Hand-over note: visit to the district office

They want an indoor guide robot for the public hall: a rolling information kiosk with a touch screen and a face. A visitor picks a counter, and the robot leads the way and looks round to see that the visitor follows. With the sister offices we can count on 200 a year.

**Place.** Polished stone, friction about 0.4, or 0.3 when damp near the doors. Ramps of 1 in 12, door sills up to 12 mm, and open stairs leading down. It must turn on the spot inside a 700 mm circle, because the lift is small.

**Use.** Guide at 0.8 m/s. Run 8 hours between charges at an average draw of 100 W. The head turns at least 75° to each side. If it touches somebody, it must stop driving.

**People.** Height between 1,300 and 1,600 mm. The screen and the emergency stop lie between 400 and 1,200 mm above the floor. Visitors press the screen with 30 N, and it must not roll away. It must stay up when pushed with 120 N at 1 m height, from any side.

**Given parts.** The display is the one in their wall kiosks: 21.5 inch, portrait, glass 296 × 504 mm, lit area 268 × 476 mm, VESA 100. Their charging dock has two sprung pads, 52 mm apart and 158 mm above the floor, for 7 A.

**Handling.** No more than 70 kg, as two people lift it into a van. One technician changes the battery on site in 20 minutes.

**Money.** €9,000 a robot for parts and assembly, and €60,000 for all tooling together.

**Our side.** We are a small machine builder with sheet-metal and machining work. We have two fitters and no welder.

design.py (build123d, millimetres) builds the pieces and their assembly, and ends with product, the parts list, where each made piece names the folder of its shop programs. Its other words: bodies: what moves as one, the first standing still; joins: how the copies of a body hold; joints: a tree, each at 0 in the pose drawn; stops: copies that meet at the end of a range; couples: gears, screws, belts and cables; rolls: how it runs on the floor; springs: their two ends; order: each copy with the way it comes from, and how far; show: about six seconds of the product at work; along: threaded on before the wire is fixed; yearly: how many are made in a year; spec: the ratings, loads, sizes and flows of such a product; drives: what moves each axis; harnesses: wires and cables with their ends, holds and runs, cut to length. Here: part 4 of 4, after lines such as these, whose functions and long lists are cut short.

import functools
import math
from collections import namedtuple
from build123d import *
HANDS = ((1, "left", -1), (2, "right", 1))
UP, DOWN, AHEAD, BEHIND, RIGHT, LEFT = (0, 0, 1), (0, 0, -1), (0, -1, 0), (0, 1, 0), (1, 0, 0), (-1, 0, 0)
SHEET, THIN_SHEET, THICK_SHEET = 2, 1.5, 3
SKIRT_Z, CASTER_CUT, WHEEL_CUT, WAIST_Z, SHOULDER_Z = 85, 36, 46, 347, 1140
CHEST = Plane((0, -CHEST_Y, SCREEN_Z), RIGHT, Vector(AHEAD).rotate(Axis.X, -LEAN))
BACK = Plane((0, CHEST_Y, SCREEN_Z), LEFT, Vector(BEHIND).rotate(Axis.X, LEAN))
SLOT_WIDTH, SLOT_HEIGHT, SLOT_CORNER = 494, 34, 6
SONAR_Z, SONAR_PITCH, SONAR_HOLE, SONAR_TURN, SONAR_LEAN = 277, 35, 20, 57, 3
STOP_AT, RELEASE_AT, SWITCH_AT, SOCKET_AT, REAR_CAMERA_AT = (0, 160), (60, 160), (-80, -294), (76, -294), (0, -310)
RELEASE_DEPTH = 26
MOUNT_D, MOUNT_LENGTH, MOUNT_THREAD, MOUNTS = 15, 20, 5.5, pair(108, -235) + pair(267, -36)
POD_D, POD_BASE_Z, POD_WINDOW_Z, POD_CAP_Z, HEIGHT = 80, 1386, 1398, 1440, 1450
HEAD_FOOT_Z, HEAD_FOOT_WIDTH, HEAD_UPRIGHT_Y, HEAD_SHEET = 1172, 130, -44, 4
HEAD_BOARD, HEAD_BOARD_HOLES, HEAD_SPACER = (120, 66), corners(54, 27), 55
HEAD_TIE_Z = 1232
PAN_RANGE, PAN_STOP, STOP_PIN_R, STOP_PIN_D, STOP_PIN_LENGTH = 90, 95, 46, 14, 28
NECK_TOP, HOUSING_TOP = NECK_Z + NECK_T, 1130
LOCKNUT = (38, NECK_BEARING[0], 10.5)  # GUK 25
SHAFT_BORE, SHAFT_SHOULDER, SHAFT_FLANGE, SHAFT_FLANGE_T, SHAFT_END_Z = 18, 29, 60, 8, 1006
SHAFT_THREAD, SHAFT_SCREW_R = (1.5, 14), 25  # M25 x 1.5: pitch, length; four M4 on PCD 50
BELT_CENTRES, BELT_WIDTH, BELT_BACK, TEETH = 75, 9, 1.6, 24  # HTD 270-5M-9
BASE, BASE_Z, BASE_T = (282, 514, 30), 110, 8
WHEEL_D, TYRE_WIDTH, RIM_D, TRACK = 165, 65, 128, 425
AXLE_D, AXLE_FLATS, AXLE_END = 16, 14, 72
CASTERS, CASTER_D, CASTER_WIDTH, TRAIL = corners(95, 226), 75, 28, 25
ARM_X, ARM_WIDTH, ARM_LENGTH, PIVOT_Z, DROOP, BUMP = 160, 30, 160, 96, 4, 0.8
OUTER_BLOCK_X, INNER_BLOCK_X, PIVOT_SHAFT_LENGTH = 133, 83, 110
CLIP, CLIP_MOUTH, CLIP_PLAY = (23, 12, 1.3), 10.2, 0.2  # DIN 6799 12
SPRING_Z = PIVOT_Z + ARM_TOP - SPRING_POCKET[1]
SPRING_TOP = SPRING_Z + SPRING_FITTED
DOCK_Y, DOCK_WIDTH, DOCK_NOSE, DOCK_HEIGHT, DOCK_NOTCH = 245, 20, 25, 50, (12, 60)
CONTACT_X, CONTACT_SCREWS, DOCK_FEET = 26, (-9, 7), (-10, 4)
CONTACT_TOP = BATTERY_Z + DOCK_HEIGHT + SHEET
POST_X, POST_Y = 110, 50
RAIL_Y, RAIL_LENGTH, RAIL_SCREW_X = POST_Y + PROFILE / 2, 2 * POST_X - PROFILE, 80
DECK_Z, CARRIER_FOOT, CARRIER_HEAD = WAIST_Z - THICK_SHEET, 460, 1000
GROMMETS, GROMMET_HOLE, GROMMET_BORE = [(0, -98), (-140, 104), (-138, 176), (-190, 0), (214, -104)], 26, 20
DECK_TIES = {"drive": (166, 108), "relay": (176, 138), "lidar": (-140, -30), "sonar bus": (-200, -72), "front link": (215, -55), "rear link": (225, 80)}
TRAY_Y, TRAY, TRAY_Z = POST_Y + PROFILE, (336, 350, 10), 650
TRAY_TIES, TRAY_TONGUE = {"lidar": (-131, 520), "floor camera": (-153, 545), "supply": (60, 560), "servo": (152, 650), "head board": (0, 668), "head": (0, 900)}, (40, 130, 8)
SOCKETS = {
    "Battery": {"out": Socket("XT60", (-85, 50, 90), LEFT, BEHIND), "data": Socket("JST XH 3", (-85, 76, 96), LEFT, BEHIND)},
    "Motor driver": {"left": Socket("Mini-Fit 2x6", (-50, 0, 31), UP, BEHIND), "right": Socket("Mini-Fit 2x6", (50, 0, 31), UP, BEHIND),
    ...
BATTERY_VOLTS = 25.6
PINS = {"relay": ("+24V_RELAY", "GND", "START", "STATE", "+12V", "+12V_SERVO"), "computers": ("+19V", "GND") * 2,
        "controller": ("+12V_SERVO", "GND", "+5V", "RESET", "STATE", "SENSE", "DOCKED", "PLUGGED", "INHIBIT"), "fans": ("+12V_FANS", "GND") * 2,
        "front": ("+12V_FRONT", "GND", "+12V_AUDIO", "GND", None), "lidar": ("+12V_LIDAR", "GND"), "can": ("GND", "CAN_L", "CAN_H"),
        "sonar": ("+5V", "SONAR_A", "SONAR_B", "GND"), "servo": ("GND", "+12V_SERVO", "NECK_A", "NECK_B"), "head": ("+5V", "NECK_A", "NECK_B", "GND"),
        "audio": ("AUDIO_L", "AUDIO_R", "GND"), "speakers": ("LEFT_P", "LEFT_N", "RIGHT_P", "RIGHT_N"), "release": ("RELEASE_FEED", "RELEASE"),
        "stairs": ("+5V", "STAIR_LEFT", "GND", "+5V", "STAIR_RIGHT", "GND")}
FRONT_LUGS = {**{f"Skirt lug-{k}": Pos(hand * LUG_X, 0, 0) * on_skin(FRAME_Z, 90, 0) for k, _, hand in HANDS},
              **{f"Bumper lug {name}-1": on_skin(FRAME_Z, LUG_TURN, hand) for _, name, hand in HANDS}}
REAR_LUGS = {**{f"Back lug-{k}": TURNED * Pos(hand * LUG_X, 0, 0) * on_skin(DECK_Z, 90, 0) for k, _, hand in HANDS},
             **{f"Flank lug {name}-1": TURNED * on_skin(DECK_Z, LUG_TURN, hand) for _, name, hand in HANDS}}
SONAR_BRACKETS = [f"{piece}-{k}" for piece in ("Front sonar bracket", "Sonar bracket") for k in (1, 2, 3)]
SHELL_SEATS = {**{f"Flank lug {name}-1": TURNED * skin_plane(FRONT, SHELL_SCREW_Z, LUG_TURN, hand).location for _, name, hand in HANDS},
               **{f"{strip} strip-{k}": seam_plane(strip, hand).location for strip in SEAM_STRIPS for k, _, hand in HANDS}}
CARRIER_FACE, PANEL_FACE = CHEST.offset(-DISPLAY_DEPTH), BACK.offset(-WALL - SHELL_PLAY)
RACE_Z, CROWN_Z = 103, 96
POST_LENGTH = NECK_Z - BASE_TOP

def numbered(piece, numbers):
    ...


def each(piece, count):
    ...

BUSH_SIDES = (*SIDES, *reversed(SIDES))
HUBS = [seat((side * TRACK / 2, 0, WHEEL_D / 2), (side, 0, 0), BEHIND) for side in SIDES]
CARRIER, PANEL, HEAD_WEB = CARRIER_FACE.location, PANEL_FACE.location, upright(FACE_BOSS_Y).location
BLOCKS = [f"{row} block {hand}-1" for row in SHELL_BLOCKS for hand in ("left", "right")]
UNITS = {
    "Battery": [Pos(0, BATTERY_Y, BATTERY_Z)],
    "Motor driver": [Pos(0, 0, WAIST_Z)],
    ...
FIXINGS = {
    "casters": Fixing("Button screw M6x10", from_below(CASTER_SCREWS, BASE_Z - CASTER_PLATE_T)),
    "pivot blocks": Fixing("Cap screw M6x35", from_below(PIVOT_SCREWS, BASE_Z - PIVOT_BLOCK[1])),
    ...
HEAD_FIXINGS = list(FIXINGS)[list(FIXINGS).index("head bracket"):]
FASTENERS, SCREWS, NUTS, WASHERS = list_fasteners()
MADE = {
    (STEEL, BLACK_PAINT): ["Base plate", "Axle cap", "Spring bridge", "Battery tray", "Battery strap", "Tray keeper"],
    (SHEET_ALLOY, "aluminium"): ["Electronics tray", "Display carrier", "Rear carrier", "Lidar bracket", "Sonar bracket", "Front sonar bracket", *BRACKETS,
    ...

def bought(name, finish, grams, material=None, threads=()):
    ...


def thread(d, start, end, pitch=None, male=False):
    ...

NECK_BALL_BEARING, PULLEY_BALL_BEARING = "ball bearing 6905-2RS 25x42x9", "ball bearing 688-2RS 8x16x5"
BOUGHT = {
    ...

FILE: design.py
    "Belt": bought("toothed belt HTD 270-5M-9", "black rubber", 10, "rubber"),
    "Neck bearing outer ring": bought(NECK_BALL_BEARING, "steel", 29, "steel"),
    "Neck bearing inner ring": bought(NECK_BALL_BEARING, "steel", 13, "steel"),
    "Pulley bearing outer ring": bought(PULLEY_BALL_BEARING, "steel", 2.8, "steel"),
    "Pulley bearing inner ring": bought(PULLEY_BALL_BEARING, "steel", 1.2, "steel"),
    "Locknut": bought("self-locking shaft nut GUK M25 x 1.5", "zinc steel", 45, "steel", [thread(LOCKNUT[1], (0, 0, 0), (0, 0, LOCKNUT[2]), SHAFT_THREAD[0])]),
    "Hex spacer": bought("hexagon spacer M3 x 55", "brass", 9, "brass", [thread(3, (0, 0, 0), (0, 0, HEAD_SPACER))]),
    "Slot nut": bought("slot nut M5 for slot 6, with spring ball", "zinc steel", 3, "steel", [thread(5, (0, 0, -0.6), (0, 0, -5.5))]),
    "Wide washer": bought("wide washer ISO 7093 M5, 5.3 x 15 x 1.2", "zinc steel", 1.5, "steel"),
    "Carrier washer": bought("wide washer ISO 7093 M4, 4.3 x 12 x 1", "zinc steel", 0.8, "steel"),
    "Servo washer": {"bought": "ISO7089 M2.5"},
    "Cover washer": bought("body washer M4, 4.3 x 20 x 1.5, painted white", "#f4f3f0 paint", 3.5, "steel"),
    "Grommet": bought("rubber grommet 26 x 20", "black rubber", 3, "rubber"),
    "Pivot clip": {"bought": "DIN6799 12"},
    "Buffer": {"bought": "FOOT 20x9"},
    "Stop pad": {"bought": "FOOT 10x3"},
    "Set screw": {"bought": "ISO4026 M4x8"},
    "Fan stud": {"bought": "STUD M4x25"},
    "Fan nut": {"bought": "ISO10511 M4"},
    "Strap stud": {"bought": "STUD M4x10"},
    "Strap nut": {"bought": "ISO10511 M4"},
    "Clinch nut": {"bought": "CLINCH M4"},
    "Clinch nut M5": {"bought": "CLINCH M5"},
    "Insert": {"bought": "INSERT M4x6"},
    "Standoff": {"bought": "STANDOFF M3x10"},
    "Long standoff": {"bought": "STANDOFF M3x16"},
    "Tapping screw": {"bought": "TAPPING 3.5x13"},
    **{name: {"bought": name.replace("Cap screw", "ISO4762").replace("Button screw", "ISO7380"), "finish": "blackened steel"}
       for name in FASTENERS if " screw M" in name},
}
PIECES = {name: {"folder": name.lower().replace(" ", "_").replace("-", "_"), "material": material, "finish": finish}
          for (material, finish), names in MADE.items() for name in names} | BOUGHT


# ---- Order of assembly

def put(names, way=UP, travel=60):
    return [{"put": [names] if isinstance(names, str) else list(names), "from": tuple(way), "travel": travel}]


def group(name, first, *steps):
    return [{"group": name, "steps": [{"put": [first]}, *[step for some in steps for step in some]]}]


def by_direction(names, ways, travel):
    steps = {}
    for name, way in zip(names, ways):
        steps.setdefault(tuple(round(v, 6) + 0.0 for v in way), []).append(name)
    return [step for way, some in steps.items() for step in put(some, way, travel)]


def drive_in(*joints, travel=0):
    ways = {joint: [Plane(place).z_dir for place in FIXINGS[joint].seats] for joint in joints}
    longest = max(int(FIXINGS[joint].screw.partition("x")[2] or 13) for joint in joints)
    washers = [step for joint in joints for step in by_direction(WASHERS[joint], ways[joint], 12)]
    return washers + by_direction([name for joint in joints for name in SCREWS[joint]], sum(ways.values(), []), travel or longest + 2)


def press_in(*joints):
    ways = [Plane(place).z_dir * (1 if FIXINGS[joint].nut == "Insert" else -1) for joint in joints for place in FIXINGS[joint].seats]
    return by_direction([name for joint in joints for name in NUTS[joint]], ways, 12)


def hub_motor(k):
    return [f"Hub stator-{k}", f"Hub rotor-{k}", f"Tyre-{k}", *numbered("Hub bearing", (2 * k - 1, 2 * k))]


def wheel_unit(k):
    return (group(f"wheel unit {k}", f"Swing arm-{k}", put(hub_motor(k), DOWN), put(f"Axle cap-{k}", DOWN), drive_in(f"axle {k}"))
            + put(f"@wheel unit {k}", UP, 200) + put(f"Axle cap-{k + 2}", DOWN) + drive_in(f"pivot {k}"))

def pivot_block(k, way):
    return (group(f"pivot block {k}", f"Pivot block-{k}", put(f"Pivot bush-{k}", (BUSH_SIDES[k - 1], 0, 0)))
            + put(f"@pivot block {k}", way, PIVOT_SHAFT_LENGTH))


def pivot_unit(k, inward):
    """The shaft lines its blocks up while they are screwed on; a gauge holds both shafts in one line and sets their end play."""
    return (group(f"pivot {k}", f"Pivot shaft-{k}", pivot_block(k, inward), pivot_block(k + 2, inward), put(f"Pivot clip-{k}", DOWN, CLIP[0]))
            + put(f"@pivot {k}", DOWN, BASE_Z))


def drop_unit(k, bracket):
    return (group(f"drop sensor {k}", bracket, put(f"Drop sensor-{k}", -Plane(UNITS["Drop sensor"][k - 1]).y_dir), drive_in(f"drop sensor {k}"))
            + put(f"@drop sensor {k}"))


def cross_rail(k):
    way = AHEAD if k % 2 else BEHIND
    return group(f"rail {k}", f"Cross rail-{k}", put(NUTS[f"on rail {k}"], RIGHT, RAIL_LENGTH)) + put(f"@rail {k}", way) + drive_in(f"rail {k}")


def side_frame(k, inward):
    """Holes in the posts set the bridge's height; with the arm hanging, the posts' screws draw the last 3 mm of the spring's preload."""
    return group(f"side frame {k}", f"Spring bridge-{k}", press_in(f"bridge {k}", f"stay {k}"), put([f"Spring seat-{k}", f"Buffer-{k}"], DOWN), drive_in(f"spring seat {k}"),
                 put(numbered("Post", (k, k + 2)), inward), drive_in(f"bridge {k}")) + put(f"@side frame {k}")


def skirt_stay(k):
    return group(f"stay {k}", f"Skirt stay-{k}", press_in(f"stay end {k}")) + put(f"@stay {k}") + drive_in(f"stay {k}")


def dock_unit(k):
    own = slice(2 * k - 2, 2 * k)
    return group(f"dock {k}", f"Dock insulator-{k}", put(NUTS["dock feet"][own], DOWN, 12), put(NUTS["dock contacts"][own], UP, 12),
                 put(f"Dock contact-{k}"), put(SCREWS["dock contacts"][own], UP, 12)) + put(f"@dock {k}")


def sonar_unit(k):
    out = -Plane(UNITS["Sonar"][k - 1]).y_dir
    return (group(f"sonar {k}", SONAR_BRACKETS[k - 1], press_in(f"sonar bracket {k}"), put(f"Sonar-{k}", out), drive_in(f"sonar {k}"), put(f"Sonar seal-{k}", out))
            + put(f"@sonar {k}", DOWN) + drive_in(f"sonar bracket {k}"))


def camera_unit(k, bracket, way=AHEAD):
    return (group(f"camera {k}", bracket, put(f"Depth camera-{k}", -Plane(UNITS["Depth camera"][k - 1]).y_dir), drive_in(f"depth camera {k}"))
            + put(f"@camera {k}", way) + drive_in(f"camera bracket {k}"))


SHELL_STRIPS = [name for name in SHELL_SEATS if "strip" in name]


def with_inserts(hosts, way):
    """Each lug or strip gets its inserts on the bench, and is then put in."""
    steps = []
    for host in hosts:
        inserts = [put(nut, Plane(place).z_dir, 12) for joint, fixing in FIXINGS.items()
                   for nut, place, owner in zip(NUTS[joint], fixing.seats, fixing.hosts) if owner == host]
        steps += group(host.lower(), host, *inserts) + put(f"@{host.lower()}", way)
    return steps


def neck_bearing(k):
    return [f"Neck bearing outer ring-{k}", f"Neck bearing inner ring-{k}"]


OUT_FRONT, OUT_BACK = CHEST.z_dir, BACK.z_dir
ORDER = [
    # Chassis and frame
    {"put": ["Base plate-1"]}, *put(each("Pillar", 4)), *drive_in("pillar feet"),
    *pivot_unit(1, RIGHT), *pivot_unit(2, LEFT), *drive_in("pivot blocks"),
    *[step for k in range(1, 5) for step in put([f"Caster plate-{k}", f"Caster fork-{k}", f"Caster wheel-{k}"], DOWN)], *drive_in("casters", travel=BASE_Z),
    *put(numbered("Buffer", (3, 4))), *wheel_unit(1), *wheel_unit(2),
    *[step for k in range(1, 5) for step in drop_unit(k, f"Drop bracket-{k}")], *put(["Tray keeper-1", *each("Skirt stop", 2)]),
    *drive_in("drop brackets", "keeper"), *drive_in("skirt stops", travel=BASE_Z),
    *put(each("Wheel spring", 2)), *side_frame(1, RIGHT), *side_frame(2, LEFT), *drive_in("post feet", travel=BASE_Z),
    *skirt_stay(1), *skirt_stay(2), *cross_rail(1), *cross_rail(2),
    # Sensor deck
    *group("deck", "Sensor deck-1", press_in("liner", "driver", "relay rail", "Power board", "bumper switches"), put(each("Grommet", len(GROMMETS)), UP, 15),
           group("lidar", "Lidar bracket-1", press_in("lidar bracket"), put("Lidar-1"), drive_in("lidar")), put("@lidar", DOWN), drive_in("lidar bracket"),
           *[sonar_unit(k) for k in (4, 5, 6)], with_inserts(REAR_LUGS, BEHIND), drive_in(*REAR_LUGS), with_inserts(each("Shell rest", 2), UP), drive_in("shell rests"),
           group("bumper", "Bumper frame-1", *[sonar_unit(k) for k in (1, 2, 3)], put(each("Bumper mount", 4)), drive_in("mount feet")),
           put("@bumper", DOWN), drive_in("mount heads"), put(each("Bumper switch", 2), DOWN), drive_in("bumper switches"),
           put(["Motor driver-1", "Relay rail-1"]), drive_in("driver", "relay rail"), put([*each("Contactor", 2), "Safety relay-1"])),
    *put("@deck", UP, POST_LENGTH), *drive_in("pillar heads", "on rail 1", "on rail 2"), *put("Power board-1"), *drive_in("Power board"),
    # The battery slides in from behind on its tray, under the rear sonar; only the rear skirt covers its way
    *group("strap", "Battery strap-1", put("Strap pad-1", DOWN, 160)),
    *group("battery", "Battery tray-1", put(each("Strap stud", 4), DOWN, 15), dock_unit(1), dock_unit(2), drive_in("dock feet"),
           put("Battery-1"), put("@strap", UP, 160), put(each("Strap nut", 4), UP, 15)),
    *put("@battery", BEHIND, BASE[1]), *drive_in("battery tray"),
    *put(NUTS["tray"], UP, POST_LENGTH),
    *[step for k in range(3, 7) for step in cross_rail(k)],
    # Computers, display and rear panel
    *group("tray", "Electronics tray-1", press_in("computers", "Base controller"),
           put(["Navigation computer-1", "Interface computer-1", "Base controller-1"], BEHIND), drive_in("computers", "Base controller")),
    *put("@tray", BEHIND), *drive_in("tray"), *put(each("Antenna", 2)),
    *group("display", "Display carrier-1", press_in("Amplifier"), put(["Display-1", "Touch panel-1"], OUT_FRONT),
           put("Amplifier-1", -OUT_FRONT), drive_in("display", "Amplifier")),
    *put("@display", AHEAD), *drive_in("on rail 3", "on rail 5"),
    *group("rear panel", "Rear carrier-1", press_in("rear shell", "hatch", "camera bracket 2"), put(each("Fan stud", 8), OUT_BACK, 30), camera_unit(2, "Camera bracket-2"),
           put(each("Fan", 2), -OUT_BACK), put(each("Fan nut", 8), -OUT_BACK, 15),
           put(["Stop button-1", "Release button-1", "Main switch-1", "Charge socket-1", "Camera pane-2"], OUT_BACK),
           put(["Stop contacts-1", "Switch nut-1", *each("Socket nut", 2)], -OUT_BACK, 42)),
    *put("@rear panel", BEHIND, 100), {"put": SCREWS["on rail 4"], "path": [(0, 0, 30), (0, -RAIL_Y, 0), (0, 0, POST_LENGTH)]}, *drive_in("on rail 6"),
    # Neck
    *group("neck", "Neck plate-1", put("Neck housing-1"), drive_in("housing"), put(neck_bearing(2)),
           put(["Pan servo-1", "Servo horn-1"]), drive_in("servo"), camera_unit(1, "Camera bracket-1"),
           group("collar", "Neck collar-1", put("Neck seal-1", DOWN)), put("@collar"), drive_in("collar"), put(each("Stop pad", 2)),
           put("Neck shaft-1", UP, 180), put("Bearing spacer-1", DOWN, 120), put(neck_bearing(1), DOWN),
           put("Pulley spacer-1", DOWN), put("Neck pulley-1", DOWN), put("Locknut-1", DOWN), put("Set screw-1", LEFT, 12),
           group("pulley", "Servo pulley-1", put(["Pulley bearing outer ring-1", "Pulley bearing inner ring-1"], DOWN)), put("@pulley", DOWN), drive_in("servo pulley"),
           [{"put": ["Belt-1"], "in_place": "wound"}],  # an endless belt: it is slipped over both pulleys, then the servo is drawn back in its slots and tightened
           group("cradle", "Pulley cradle-1", put("Pulley stub-1"), drive_in("stub")), put("@cradle", DOWN), drive_in("cradle")),
    *put("@neck"), *drive_in("neck plate"),
    # Inside of the head
    *group("head frame", "Head bracket-1", put("Stop pin-1", DOWN), drive_in("stop pin"),
           put("Face camera-1", AHEAD), put(each("Hex spacer", 6), AHEAD), drive_in("face camera", "head spacers"),
           put(each("Head post", 4), BEHIND), drive_in("head posts"), put(["Head board-1", "Microphone array-1"], AHEAD), drive_in("microphones"),
           put(each("Sound boot", 4) + each("Diffuser spacer", 4), AHEAD), put("Eye diffuser-1", AHEAD), drive_in("eyes"),
           put("Pod base-1"), put(["Pod lidar-1", "Pod lidar cap-1"]), drive_in("pod")),
    *put("@head frame"), *drive_in("head bracket"),
    # Covers
    *group("front skirt", "Front skirt-1", with_inserts(FRONT_LUGS, BEHIND)), *put("@front skirt", AHEAD, 300), *drive_in(*FRONT_LUGS, travel=2 * MOUNT_LENGTH),
    *group("liner", "Slot liner-1", press_in("camera bracket 3", "stair brackets"), camera_unit(3, "Floor camera bracket-1", UP),
           drop_unit(5, "Stair bracket-1"), drop_unit(6, "Stair bracket-2"), drive_in("stair brackets"), put(each("Speaker", 2)), drive_in("speakers")),
    {"put": ["@liner"], "path": [(0, 0, SLOT_HEIGHT), (0, -200, 0)]}, *drive_in("liner"),
    *group("hood", "Camera hood-1", put("Camera pane-1", -OUT_FRONT)),
    *group("front cover", "Front shell-1", put("Chest surround-1", OUT_FRONT), put([*BLOCKS, "Screen gasket-1"], -OUT_FRONT), put("@hood", -OUT_FRONT),
           press_in("front shell"), with_inserts(SHELL_STRIPS, BEHIND)),
    *put("@front cover", OUT_FRONT, 300), *drive_in("front shell"),
    *group("rear cover", "Rear shell-1", with_inserts(each("Door lug", 2), -OUT_BACK)),
    *put("@rear cover", OUT_BACK, 300), *drive_in("rear shell", "flanks"), *put(["Hatch-1", "Fuse door-1"], OUT_BACK), *drive_in("hatch", "fuse door"),
    *put("Rear skirt-1", BEHIND, 300), *drive_in("rear skirt", "stay end 1", "stay end 2"),
    *group("face", "Front head shell-1", put("Face mask-1", AHEAD), put("Face window-1", AHEAD)),
    *put("@face", AHEAD, 150), *drive_in("front head shell"), *put("Rear head shell-1", BEHIND, 150), *drive_in("rear head shell"),
]

# ---- Wiring

def end_on(copy, by, place, at, out, row=RIGHT, **words):
    at, out, row = (Plane(place).from_local_coords(v) for v in (at, out, row))
    return {"on": copy, "by": by, "at": tuple(at), "out": tuple(out - place.position), "row": tuple(row - place.position), **words}


def plug(unit, socket, k=1, **words):
    by, *where = SOCKETS[unit][socket]
    return end_on(f"{unit}-{k}", by, UNITS[unit][k - 1], *where, **words)


def header(board, number, **words):
    return {"board": f"{board}-1", "ref": f"J{number}", **words}


def tie(copy, at, along=UP):
    return {"tie": copy, "at": at, "along": along}


def tape(copy, at, along):
    return {"by": "tape", "on": copy, "at": at, "along": along}


def breakout(at, along=UP):
    return {"at": at, "along": along}


def tray_tie(name, radius):
    x, z = TRAY_TIES[name]
    return tie("Electronics tray-1", (x, TRAY_Y + SHEET + radius, z))


def deck_tie(name, height, along):
    """On the deck, or under it if the height is negative."""
    return tie("Sensor deck-1", (*DECK_TIES[name], height + (WAIST_Z if height > 0 else DECK_Z)), along)


def colour_of(net, k):
    return "black" if net == "GND" else "red" if net[0] == "+" or net in HEAVY_NETS else ("white", "yellow", "green", "blue", "brown", "grey")[k % 6]


def wires(nets, size, amps, to="b", first=1):
    """Pin for pin from end a, beginning at its pin first."""
    return [(net, f"a.{first + k}", f"{to}.{1 + k}", f"{size} {colour_of(net, k)}", amps) for k, net in enumerate(nets)]


def harness(name, after, ends, runs, holds=None, **conductors):
    return {"name": name, "after": SCREWS[after][-1], "ends": ends, "holds": holds or {}, "runs": runs, **conductors}


def lead(name, after, start, way, end, cover=None, **conductors):
    """From end a to end b; the way lists free lengths, points and holds in turn."""
    holds = {f"h{k}": item for k, item in enumerate(way) if isinstance(item, dict)}
    via = ["a", *[f"h{k}" if isinstance(item, dict) else item for k, item in enumerate(way)], "b"]
    return harness(name, after, {"a": start, "b": end}, [{"via": via, "cover": cover} if cover else via], holds, **conductors)


def ready_made(kind, d, start="a", end="b"):
    return [{"kind": kind, "d": d, "from": start, "to": end, "amps": 0.4 if "USB" in kind else 0.05}]


def motor_lead(k, hand, side):
    """It comes with its motor, and is tied and plugged once the deck is on. The brake's plus wire goes by way of the power board, where the release button can feed it."""
    later = {"after": SCREWS[ON_DECK][-1]}
    ends = {"a": end_on(f"Hub stator-{k}", "lead", HUBS[k - 1], (0, 0, -AXLE_END), DOWN, pitch=0), "b": plug("Motor driver", hand) | later,
            "brake": header(POWER, 12 + k, keyed="label") | later}
    runs = [{"via": ["a", 260, (side * 106, 0, 104), (side * 98, 8, 170), "post", 85, "fork", 115, (side * 80, 0, 424), "b"], "cover": "sleeve"},
            {"via": ["fork", 200, (side * 92, 18, 412), (side * 72, 84, 420), "brake"], "cover": "twisted"}]
    cores = [(net, f"a.{pin}", f"b.{pin}", f"{'AWG18' if pin < 4 else 'AWG26'} silicone {colour_of(net, pin)}", 6 if pin < 4 else 0.05)
             for pin, net in enumerate(("U", "V", "W", "+5V", "GND", "HALL_U", "HALL_V", "HALL_W", "ENCODER_A", "ENCODER_B"), 1)]
    brake = [(net, start, end, f"AWG26 silicone {colour}", 0.4) for net, start, end, colour in (
        (f"BRAKE_{k}", "a.11", "brake.3", "orange"), (f"BRAKE_DRIVE_{k}", "b.11", "brake.1", "violet"), ("BRAKE_RETURN", "a.12", "b.12", "grey"))]
    holds = {"post": tie(f"Post-{k}", (side * POST_X, -26, 300)) | later, "fork": breakout((side * 106, -12, 378))}
    return harness(f"{hand.title()} motor lead", ON_DECK, ends, runs, holds, wires=cores + brake) | {"after": f"Hub stator-{k}"}


def panel_tape(y):
    return tape("Rear carrier-1", tuple(PANEL_FACE.from_local_coords((96, y, -SHEET - 1.8))), tuple(PANEL_FACE.y_dir))


def sonar_link(k, way):
    return lead(f"Sonar link {k}", ON_DECK, plug("Sonar", "right", k), way, plug("Sonar", "left", k + 1), "twisted", wires=wires(PINS["sonar"], "AWG26", 0.2))


def drop_link(k, sonar):
    return lead(f"Drop link {k}", ON_DECK, plug("Drop sensor", "out", k), [120], plug("Sonar", "drop", sonar), "twisted", wires=wires(("+5V", "DROP", "GND"), "AWG26", 0.03))


def pole(k, face):
    return plug("Contactor", face, k)


ON_DECK, ON_TRAY, ON_DISPLAY, ON_PANEL, ON_HEAD = "battery tray", "tray", "on rail 5", "on rail 6", "head bracket"
HEAVY_NETS = ("BATTERY", "FUSED", "SWITCHED", "DRIVE", "DOCK", "SOCKET")
POWER, CONTROL, NAVIGATION, INTERFACE = "Power board", "Base controller", "Navigation computer", "Interface computer"

DOCK_PLUG = (-118.8, 182, 262)

# Rails
#   25.6 V, 25 A fuse: battery, Battery lead, power board, Main switch lead; charged at 7 A through diodes and a 10 A fuse from the Dock lead or the Socket lead
#   drive 25.6 V, 20 A fuse: Drive supply, whose plus runs through two contactors in series (Contactor link), motor driver
#     the silicone wires bear more than their fuses: AWG12 38 A behind the pack's 30 A, AWG14 29 A
#   brake release, 1.1 A resettable fuse ahead of the main switch: while the button on the back is held it feeds both brakes (Release lead, motor leads),
#     so a stopped, switched-off or run-down robot can be pushed; the robot shuts itself down at 24 V, which leaves a tenth of the charge for this
#   +PACK, 7.5 A fuse: the converters for the six rails below, 3 A each
#   +24V, regulated: safety relay and contactor coils, 0.4 A, behind a 1.1 A resettable fuse (Relay supply); it is on only while the base controller holds INHIBIT low
#   +19V: both computers, 2.1 A (Computer supply)
#   +12V_FRONT: display, 1.7 A (Front supply); lidar behind a 0.75 A resettable fuse (Lidar supply)
#   +12V_AUDIO: class D amplifier, 1 A at full output (Front supply)
#   +12V: fans behind a 0.75 A resettable fuse (Fan lead); pan servo through a contact of the safety relay (Relay supply, Controller supply, Servo lead)
#   +5V, 1.5 A resettable fuse: base controller, sonars, drop sensors, head board
# Loads
#   hub motors with Hall sensors, encoders and brakes: motor driver, by the motor leads; it is commanded on the CAN lead, and the brakes close when it loses its supply
#   pan servo and its encoder: RS-485 of the base controller, by the Servo lead; head board: the same bus, by the Head harness
#   stop button and bumper switches: safety relay, by the Stop lead and the Bumper lead; it cuts the servo and opens the driver's quick-stop input at once (Halt lead),
#     then drops both contactors, whose mirror contacts it reads back (Coil lead)
#   a drop, an obstacle in the stopping field of lidar or sonars, or 100 ms without commands: the base controller brakes on CAN, and lets +24V fall if the wheels do not slow
#   charge and temperature of the battery: CAN, by the Battery data lead; voltage on the dock or the socket: base controller, which keeps the drives off while plugged in
#   sonars: RS-485 of the base controller, by the Sonar bus and its links; each low drop sensor: the sonar at its corner; the two in the slot: base controller, by the Stair lead
#   both lidars, depth cameras: navigation computer; face camera, microphones, touch panel: interface computer; speakers: amplifier
HARNESSES = [
    lead("Battery lead", ON_DECK, header(POWER, 1, keyed="opposite gender to the outlets"), [310, (-108, 104, 418), (-138, 102, 370), (-138, 102, 320), (-134, 100, 240)], plug("Battery", "out"),
         wires=wires(("GND", "BATTERY"), "AWG12 silicone", 18)),
    lead("Battery data", ON_DECK, plug("Battery", "data"),
         [255, (-135, 122, 250), (-146, 108, 320), (-147, 104, 365), (-135, 80, 392), tape("Post-3", (-116, 71.6, 392), RIGHT), 95, (-65, 55, 402)],
         plug("Motor driver", "can onward", keyed="label"), "twisted", wires=wires(PINS["can"], "AWG24", 0.05)),
    harness("Drive supply", ON_DECK, {"a": header(POWER, 3), "b": plug("Motor driver", "power"), "line": pole(2, "rear"), "load": pole(1, "rear")},
            [["a", 135, (98, 106, 404), (134, 108, 372), "deck", 95, (200, 92, 366), "line"], ["a", 160, (50, 68, 436), "b"],
             ["load", 210, (148, 78, 384), (POST_X, 82, 396), (66, 58, 412), (32, 36, 420), "b"]], {"deck": deck_tie("drive", 2, RIGHT)},
            wires=[(net, start, end, f"AWG14 silicone {colour_of(net, 0)}", 14) for net, start, end in (("GND", "a.1", "b.1"), ("DRIVE", "a.2", "line.1"), ("DRIVE", "load.1", "b.2"))]),
    lead("Contactor link", ON_DECK, pole(2, "front"), [110, (194, -72, 377), (175, -90, 377), (156, -72, 377)], pole(1, "front"), wires=wires(["DRIVE"], "AWG14 silicone", 14)),
    lead("Dock lead", ON_DECK, header(POWER, 4), [170, (-110, 186, 398), (-138, 176, 365), (-138, 176, 335), tie("Pillar-3", (-118.8, 182, 295), DOWN), 24],
         end_on("Pillar-3", "XT30", Pos(*DOCK_PLUG), (0, 0, 0), UP, BEHIND, mates="Contact lead.a"), wires=wires(("GND", "DOCK"), "AWG16 silicone", 7)),
    harness("Contact lead", ON_DECK,
            {"a": end_on("Pillar-3", "XT30", Pos(*DOCK_PLUG), (0, 0, 0), DOWN, BEHIND, mates="Dock lead.b"),
             **{name: end_on(f"Dock contact-{k}", "ring M4", Pos(side * CONTACT_X, DOCK_Y, CONTACT_TOP), (0, CONTACT_SCREWS[0], 0), LEFT, UP)
                for name, k, side in (("minus", 1, -1), ("plus", 2, 1))}},
            [["a", 110, (-112, 200, 205), "fork"], ["fork", 45, "minus"], ["fork", 100, (-25, 222, 180), "plus"]], {"fork": breakout((-78, 226, 180), RIGHT)},
            wires=wires(["GND"], "AWG16 silicone", 7, "minus") + wires(["DOCK"], "AWG16 silicone", 7, "plus", 2)),
    lead("Relay supply", ON_DECK, header(POWER, 6), [115, (108, 134, 384), deck_tie("relay", 2.8, RIGHT), 130, (228, 110, 372)], plug("Safety relay", "supply", keyed="coding pin"), "sleeve",
         wires=wires(PINS["relay"], "AWG22", 1)),
    harness("Coil lead", ON_DECK, {"a": plug("Safety relay", "coils"), "k1": plug("Contactor", "coil", 1), "k2": plug("Contactor", "coil", 2)},
            [["a", 68, (224, -80, 430), "fork"], ["fork", 75, (162, -36, 420), "k1"], ["fork", 55, "k2"]], {"fork": breakout((196, -66, 432), (-0.5, 0.87, 0))},
            wires=wires(("COIL_1", "GND"), "AWG22", 0.15, "k1") + wires(("COIL_2", "GND"), "AWG22", 0.15, "k2", 3)
            + [(f"MIRROR_{k}", *ends, "AWG22 blue", 0.05) for k, ends in enumerate((("a.5", "k1.3"), ("k1.4", "k2.3"), ("k2.4", "a.6")), 1)]),
    lead("Halt lead", ON_DECK, plug("Safety relay", "halt", keyed="coding pin"),
         [160, (205, -86, 403), (150, -80, 402), tape("Post-2", (116, -71.6, 400), LEFT), 95, (62, -55, 402)], plug("Motor driver", "halt"), "twisted",
         wires=wires(("HALT", "HALT_RETURN"), "AWG24", 0.05)),
    harness("Bumper lead", ON_DECK, {"a": plug("Safety relay", "bumper"), "left": plug("Bumper switch", "contact", 1), "right": plug("Bumper switch", "contact", 2)},
            [{"via": ["a", 195, (232, -88, 380), (214, -104, 345), (185, -96, 326), "post", 60, (100, -80, 316), "right"], "cover": "twisted"},
             {"via": ["post", 165, "rail", 90, (-90, -82, 322), "left"], "cover": "twisted"}],
            {"post": tape("Post-2", (116, -71.6, 306), LEFT), "rail": tape("Cross rail-1", (-40, -71.6, 327), LEFT)},
            wires=[(f"BUMPER_{k}", *ends, "AWG24 yellow", 0.01) for k, ends in enumerate((("a.1", "right.1"), ("right.2", "left.1"), ("left.2", "a.2")), 1)]),
    motor_lead(1, "left", -1), motor_lead(2, "right", 1),
    lead("Lidar supply", ON_DECK, header(POWER, 11), [190, (-48, 108, 398), (-6, 62, 390), tape("Motor driver-1", (0, -10, 380), AHEAD), 190, (5, -85, 375), (5, -100, 342), (10, -125, 318)],
         plug("Lidar", "power"), "twisted", wires=wires(PINS["lidar"], "AWG24", 0.4)),
    *[sonar_link(k, [160, (x, y, SONAR_Z - 8)]) for k, x, y in ((1, -90, -228), (2, 90, -228), (4, 90, 228), (5, -90, 228))],
    sonar_link(3, [175, (215, -150, 285), (215, -100, 305), deck_tie("front link", -1.4, BEHIND), 140, deck_tie("rear link", -1.4, BEHIND), 145, (220, 150, 295)]),
    *[drop_link(k, sonar) for k, sonar in enumerate((1, 3, 4, 6), 1)],

    lead("Controller supply", ON_TRAY, header(POWER, 8), [180, (-15, 130, 470), (-14, 116, 510)], header(CONTROL, 1), "sleeve", wires=wires(PINS["controller"], "AWG22", 1.5)),
    lead("CAN lead", ON_TRAY, header(CONTROL, 2), [190, (8, 110, 495), (0, 98, 445), (-16, 52, 416)], plug("Motor driver", "can"), "twisted", wires=wires(PINS["can"], "AWG24", 0.05)),
    lead("Sonar bus", ON_TRAY, header(CONTROL, 3),
         [190, (-90, 114, 500), (-135, 100, 450), tape("Post-3", (-121.4, POST_Y, 405), AHEAD), 215, (-170, 5, 385), (-190, 0, 345), (-194, -26, 326),
          deck_tie("sonar bus", -1.4, AHEAD), 160, (-202, -115, 312), (-212, -155, 285)], plug("Sonar", "left"), "twisted", wires=wires(PINS["sonar"], "AWG26", 0.2)),
    lead("Lidar data", ON_TRAY, plug("Lidar", "data"),
         [285, (-4, -108, 326), (-4, -97, 355), (-45, -98, 395), (-122, -88, 365), deck_tie("lidar", 2.7, BEHIND), 235, (-140, 40, 385), (-134, 74, 460), tray_tie("lidar", 3), 145], plug(NAVIGATION, "lidar"),
         cables=ready_made("Cat6", 5)),
    harness("Computer supply", ON_TRAY, {"a": header(POWER, 7), "navigation": plug(NAVIGATION, "power"), "interface": plug(INTERFACE, "power")},
            [{"via": ["a", 205, (60, 110, 465), "tray"], "cover": "sleeve"}, ["tray", 160, (35, 84, 608), (-20, 86, 622), "navigation"], ["tray", 105, "interface"]],
            {"tray": tray_tie("supply", 3)}, wires=wires(("+19V", "GND"), "AWG20", 1.4, "navigation") + wires(("+19V", "GND"), "AWG20", 0.8, "interface", 3)),
    lead("Controller data", ON_TRAY, header(CONTROL, 6), [130, (-73, 148, 588), (-72, 120, 622)], plug(NAVIGATION, "base"), cables=ready_made("USB cable", 3.5)),
    lead("Computer link", ON_TRAY, plug(NAVIGATION, "link"), [200, (0, 124, 885)], plug(INTERFACE, "link"), cables=ready_made("Cat6", 5)),

    harness("Front supply", ON_DISPLAY, {"a": header(POWER, 10), "display": plug("Display", "power"), "amplifier": header("Amplifier", 1)},
            [{"via": ["a", 280, (-40, 100, 414), (-50, 30, 430), (-85, -30, 465), "post", 160, (-50, -80, 580), "fork"], "cover": "sleeve"},
             ["fork", 120, (66, -102, 645), "display"], ["fork", 55, "amplifier"]],
            {"post": tie("Post-1", (-97, -42, 520)), "fork": breakout((8, -100, 592), RIGHT)},
            wires=wires(PINS["front"][:2], "AWG22", 1.7, "display") + wires(PINS["front"][2:4], "AWG22", 1, "amplifier", 3)),
    lead("Video", ON_DISPLAY, plug(INTERFACE, "video"), [215, (79, 58, 876)], plug("Display", "video"), cables=ready_made("HDMI cable", 5)),
    lead("Touch", ON_DISPLAY, plug(INTERFACE, "touch"), [230, (56, 58, 872)], plug("Display", "touch"), cables=ready_made("USB cable", 3.5)),
    lead("Audio", ON_DISPLAY, header("Amplifier", 2), [115, (20, -120, 602), (38, -106, 645)], plug("Display", "audio"),
         cables=[{"kind": "3x0.14 screened cable", "d": 3, "from": "a", "to": "b",
                  "cores": [(net, str(pin), str(pin), colour_of(net, pin), 0.01) for pin, net in enumerate(PINS["audio"], 1)]}]),
    harness("Speaker lead", "liner", {"a": header("Amplifier", 3), "left": plug("Speaker", "in", 1, keyed="label"), "right": plug("Speaker", "in", 2)},
            [{"via": ["a", 125, (0, -128, 530), (0, -126, CARRIER_FOOT), "fork"], "cover": "sleeve"},
             *[{"via": ["fork", 115, hand], "cover": "twisted"} for hand in ("left", "right")]], {"fork": breakout((0, -126, 442), DOWN)},
            wires=wires(PINS["speakers"][:2], "AWG24", 0.8, "left") + wires(PINS["speakers"][2:], "AWG24", 0.8, "right", 3)),
    harness("Stair lead", "liner", {"a": header(CONTROL, 7), "left": plug("Drop sensor", "out", 5), "right": plug("Drop sensor", "out", 6)},
            [{"via": ["a", 130, (-56, 112, 495), (-34, 98, 450), "rear", 125, "front", 45, "fork"], "cover": "sleeve"},
             {"via": ["fork", 195, (-140, -140, 424), "left"], "cover": "twisted"}, {"via": ["fork", 255, (40, -104, 412), (145, -140, 424), "right"], "cover": "twisted"}],
            {"rear": tape("Cross rail-4", (-28, 66, 437.5), AHEAD), "front": tape("Cross rail-3", (-28, -54, 437.5), AHEAD), "fork": breakout((-28, -92, 420), AHEAD)},
            wires=wires(PINS["stairs"][:3], "AWG26", 0.07, "left") + wires(PINS["stairs"][3:], "AWG26", 0.07, "right", 4)),

    lead("Release lead", ON_PANEL, header(POWER, 12), [255, (-50, 135, 415), (-98, 175, 450), panel_tape(-250), 160, panel_tape(-95), 160, panel_tape(60), 135, (-78, 130, 920)],
         end_on("Release button-1", "solder", PANEL * Pos(*RELEASE_AT), (0, 0, -RELEASE_DEPTH), DOWN, pitch=6), "twisted", wires=wires(PINS["release"], "AWG22", 0.8)),
    lead("Main switch lead", ON_PANEL, header(POWER, 2, keyed="black housing"), [180, (30, 112, 445), (58, 145, 488)],
         end_on("Main switch-1", "spade 6.3", PANEL * Pos(*SWITCH_AT), (0, 0, -40), DOWN, pitch=10), wires=wires(("FUSED", "SWITCHED"), "AWG12 silicone", 18)),
    lead("Socket lead", ON_PANEL, header(POWER, 5, keyed="label"), [180, (-68, 152, 455), (-74, 180, 495)],
         end_on("Charge socket-1", "solder", PANEL * Pos(*SOCKET_AT), (0, 0, -16), DOWN, pitch=6), wires=wires(("GND", "SOCKET"), "AWG16 silicone", 7)),
    harness("Fan lead", ON_PANEL, {"a": header(POWER, 9, keyed="label"), "right": plug("Fan", "in", 1), "left": plug("Fan", "in", 2)},
            [{"via": ["a", 215, (10, 150, 465), (2, 190, 515), "fork"], "cover": "sleeve"}, *[["fork", 65, hand] for hand in ("left", "right")]],
            {"fork": breakout((0, 212, 542))}, wires=wires(PINS["fans"][:2], "AWG24", 0.13, "right") + wires(PINS["fans"][2:], "AWG24", 0.13, "left", 3)),
    lead("Stop lead", ON_PANEL, plug("Stop contacts", "contacts"),
         [210, (95, 120, 938), (128, 72, 900), tie("Post-4", (123, POST_Y, 850), DOWN), 200, tape("Post-4", (123, POST_Y, 660), DOWN), 200, tie("Post-4", (123, POST_Y, 468), DOWN), 175,
          (150, 70, 436), (205, 98, 428)], plug("Safety relay", "button"), "sleeve", wires=wires(("STOP_11", "STOP_12", "STOP_21", "STOP_22"), "AWG22", 0.05)),

    lead("Rear camera lead", ON_PANEL, plug("Depth camera", "usb", 2), [220, (-46, 156, 508), (-99, 122, 590)], plug(NAVIGATION, "rear camera"), cables=ready_made("USB cable", 4)),
    lead("Floor camera lead", "liner", plug("Depth camera", "usb", 3),
         [205, (30, -135, 420), (-10, -88, 436), tape("Cross rail-3", (-70, -72.2, 444), LEFT), 310, (-125, -74, 444), (-154, -35, 444), (-156, 40, 450), (-154, 77, 470),
          tray_tie("floor camera", 2.2), 125],
         plug(NAVIGATION, "floor camera"), cables=ready_made("USB cable", 4)),
    lead("Chest camera lead", ON_HEAD, plug("Depth camera", "usb", 1),
         [185, (18, -60, 1082), (-50, -48, 1070), tape("Neck plate-1", (-75, 15, NECK_TOP + 2.2), BEHIND), 190, (-88, 80, 1054), (-110, 84, 1005), tie("Post-3", (-POST_X, 72.3, 950), DOWN), 140],
         plug(NAVIGATION, "chest camera"), cables=ready_made("USB cable", 4)),
    lead("Servo lead", ON_HEAD, header(CONTROL, 4),
         [195, (50, 112, 570), (125, 95, 590), tray_tie("servo", 2.5), 330, (162, 82, 740), (145, 78, 830), tie("Post-4", (POST_X, 72.5, 960)), 160, (104, 84, 1035), (80, 76, 1072)],
         plug("Pan servo", "bus"), "twisted", wires=wires(PINS["servo"], "AWG22", 1)),
    harness("Head harness", ON_HEAD,
            {"a": header(CONTROL, 5), "b": header("Head board", 1), "pod": plug("Pod lidar", "usb"), "face": plug("Face camera", "usb"), "ears": plug("Microphone array", "usb"),
             "pod port": plug(NAVIGATION, "pod"), "face port": plug(INTERFACE, "face"), "ears port": plug(INTERFACE, "microphones")},
            [{"via": ["tray", 385, (0, 30, 962), (0, 0, SHAFT_END_Z), (0, 0, NECK_TOP), (0, 0, HEAD_FOOT_Z), "head"], "cover": "braid"},
             {"via": ["a", 115, (6, 108, 595), "low", 240, "tray"], "cover": "twisted"}, ["pod port", 95, "tray"], ["face port", 90, "tray"], ["ears port", 95, "tray"],
             ["head", 85, (0, -52, 1266), "b"], ["head", 170, (-8, -16, 1288), (-14, 6, 1335), "pod"], ["head", 135, (2, -18, 1285), (2, -2, 1318), "face"],
             ["head", 220, (14, -30, 1280), (42, -12, 1272), (36, -14, 1226), (24, -50, 1212), "ears"]],
            {"low": tray_tie("head board", 1.6), "tray": tray_tie("head", 4.8), "head": tie("Head bracket-1", (0, HEAD_UPRIGHT_Y + HEAD_SHEET / 2 + 4.8, HEAD_TIE_Z))},
            wires=wires(PINS["head"], "AWG26 silicone", 0.3), cables=[cable for end in ("pod", "face", "ears") for cable in ready_made("USB robot cable", 3.2, end, f"{end} port")]),
]


# ---- Bodies and joints

BODIES = {"chassis": ["Base plate-1"]}
JOINTS = []
for k, hand, side in HANDS:
    BODIES[f"{hand} arm"] = [f"Swing arm-{k}", f"Pivot shaft-{k}", f"Pivot clip-{k}", *numbered("Axle cap", (k, k + 2)), f"Hub stator-{k}",
                             *SCREWS[f"axle {k}"], *SCREWS[f"pivot {k}"]]
    BODIES[f"{hand} wheel"] = hub_motor(k)[1:]
    JOINTS += [{"name": f"{hand} suspension", "type": "hinge", "on": "chassis", "moves": f"{hand} arm", "at": (side * ARM_X, -ARM_LENGTH, PIVOT_Z), "axis": RIGHT,
                "range": (-DROOP, BUMP)},
               {"name": f"{hand} wheel", "type": "hinge", "on": f"{hand} arm", "moves": f"{hand} wheel", "at": (side * TRACK / 2, 0, WHEEL_D / 2), "axis": RIGHT}]
for k, (x, y) in enumerate(CASTERS, 1):
    BODIES[f"caster fork {k}"], BODIES[f"caster wheel {k}"] = [f"Caster fork-{k}"], [f"Caster wheel-{k}"]
    JOINTS += [{"name": f"swivel {k}", "type": "hinge", "on": "chassis", "moves": f"caster fork {k}", "at": (x, y, RACE_Z), "axis": UP},
               {"name": f"caster {k}", "type": "hinge", "on": f"caster fork {k}", "moves": f"caster wheel {k}", "at": (x, y + TRAIL, CASTER_D / 2), "axis": RIGHT}]
BODIES["servo output"] = ["Servo horn-1", "Servo pulley-1", "Pulley bearing outer ring-1", *SCREWS["servo pulley"]]
BODIES["head"] = [
    "Neck shaft-1", *each("Neck bearing inner ring", 2), "Bearing spacer-1", "Pulley spacer-1", "Neck pulley-1", "Set screw-1", "Locknut-1", "Head bracket-1",
    "Stop pin-1", *each("Head post", 4), *each("Hex spacer", 6), "Head board-1", "Microphone array-1", "Face camera-1", "Pod base-1", "Pod lidar-1",
    "Pod lidar cap-1", "Front head shell-1", "Rear head shell-1", "Face window-1", "Face mask-1", "Eye diffuser-1",
    *each("Diffuser spacer", 4), *each("Sound boot", 4), *[screw for joint in HEAD_FIXINGS for screw in SCREWS[joint]]]
# The head's range is the controller's; the stop pin meets its pads 5 degrees further on
JOINTS += [{"name": "head pan", "type": "hinge", "on": "chassis", "moves": "head", "at": (0, 0, HOUSING_TOP), "axis": UP, "range": (-PAN_RANGE, PAN_RANGE)},
           {"name": "servo output", "type": "hinge", "on": "chassis", "moves": "servo output", "at": (BELT_CENTRES, 0, NECK_TOP), "axis": UP}]

JOINS = [
    # Clinch nuts, studs and standoffs are pressed in cold
    *[(nut, host, "press") for joint, fixing in FIXINGS.items() for nut, host in zip(NUTS[joint], fixing.hosts)],
    *[(stud, "Rear carrier-1", "press") for stud in each("Fan stud", 8)],
    *[(stud, "Battery tray-1", "press") for stud in each("Strap stud", 4)],
    *[(f"Pivot bush-{k}", f"Pivot block-{k}", "press") for k in range(1, 5)],
    ("Neck bearing outer ring-2", "Neck housing-1", "press"), ("Pulley bearing outer ring-1", "Servo pulley-1", "press"),
    *[(unit, "Relay rail-1", "snap") for unit in (*each("Contactor", 2), "Safety relay-1")],
    *[(buffer, host, "glue") for buffer, host in zip(each("Buffer", 4), each("Spring bridge", 2) + ["Base plate-1"] * 2)],
    *[(pad, "Neck collar-1", "glue") for pad in each("Stop pad", 2)],
    *[(piece, "Front skirt-1", "glue") for piece in FRONT_LUGS],
    *[(piece, "Front shell-1", "glue") for piece in (*BLOCKS, *SHELL_STRIPS, "Chest surround-1")],
    *[(lug, "Rear shell-1", "glue") for lug in each("Door lug", 2)],
    *[(f"Sonar seal-{k}", f"Sonar-{k}", "glue") for k in range(1, 7)],
    *[(boot, "Microphone array-1", "glue") for boot in each("Sound boot", 4)],
    ("Screen gasket-1", "Chest surround-1", "glue"), ("Camera hood-1", "Chest surround-1", "glue"),
    ("Camera pane-1", "Camera hood-1", "glue"), ("Camera pane-2", "Rear carrier-1", "glue"), ("Neck seal-1", "Neck collar-1", "glue"),
    ("Face mask-1", "Front head shell-1", "glue"), ("Face window-1", "Face mask-1", "glue"), ("Strap pad-1", "Battery strap-1", "glue"),
]

product = {
    "name": "Indoor guide kiosk robot",
    "yearly": 200,
    "pieces": PIECES,
    "bodies": BODIES,
    "joins": JOINS,
    "joints": JOINTS,
    "stops": [{"joint": f"{hand} suspension", "at": at, "between": (f"Swing arm-{k}", f"Buffer-{k + shift}")} for k, hand, _ in HANDS for at, shift in ((BUMP, 0), (-DROOP, 2))],
    "springs": [{"copy": f"Wheel spring-{k}", "from": (f"{hand} arm", (side * ARM_X, 0, SPRING_Z)), "to": ("chassis", (side * ARM_X, 0, SPRING_TOP))}
                for k, hand, side in HANDS],
    "couples": [{"follows": "servo output", "drive": "head pan", "between": ("Servo pulley-1", "Neck pulley-1"), "belt": "Belt-1"}],
    "drives": [*[{"joint": f"{hand} wheel", "by": hub_motor(k)[:2], "rated": 5, "peak": 12, "speed": 696, "brake": True} for k, hand, _ in HANDS],
               {"joint": "head pan", "by": ("Pan servo-1", "Servo horn-1"), "rated": 1.2, "peak": 4, "speed": 90, "brake": False}],  # the peak is what its 3 A rail gives
    "rolls": {"along": AHEAD, "wheels": [*[(f"{hand} wheel", f"Tyre-{k}") for k, hand, _ in HANDS], *[(f"caster {k}", f"Caster wheel-{k}") for k in range(1, 5)]]},
    "harnesses": HARNESSES,
    "order": ORDER,
    "show": [{"light": True, "seconds": 0.4}, {"move": {"head pan": -60}, "seconds": 0.9}, {"move": {"head pan": 60}, "seconds": 1.4},
             {"move": {"head pan": 0, "roll": 900}, "seconds": 2}, {"move": {"head pan": -85}, "seconds": 1}, {"move": {"head pan": 0, "roll": 0}, "seconds": 1.8}],
    "spec": {"size": (588, None, HEIGHT), "grams": 60000, "volts": BATTERY_VOLTS, "watts": 100, "run_hours": 8,
             "loads": [{"on": "Touch panel-1", "newtons": 30, "way": BEHIND}]},
}
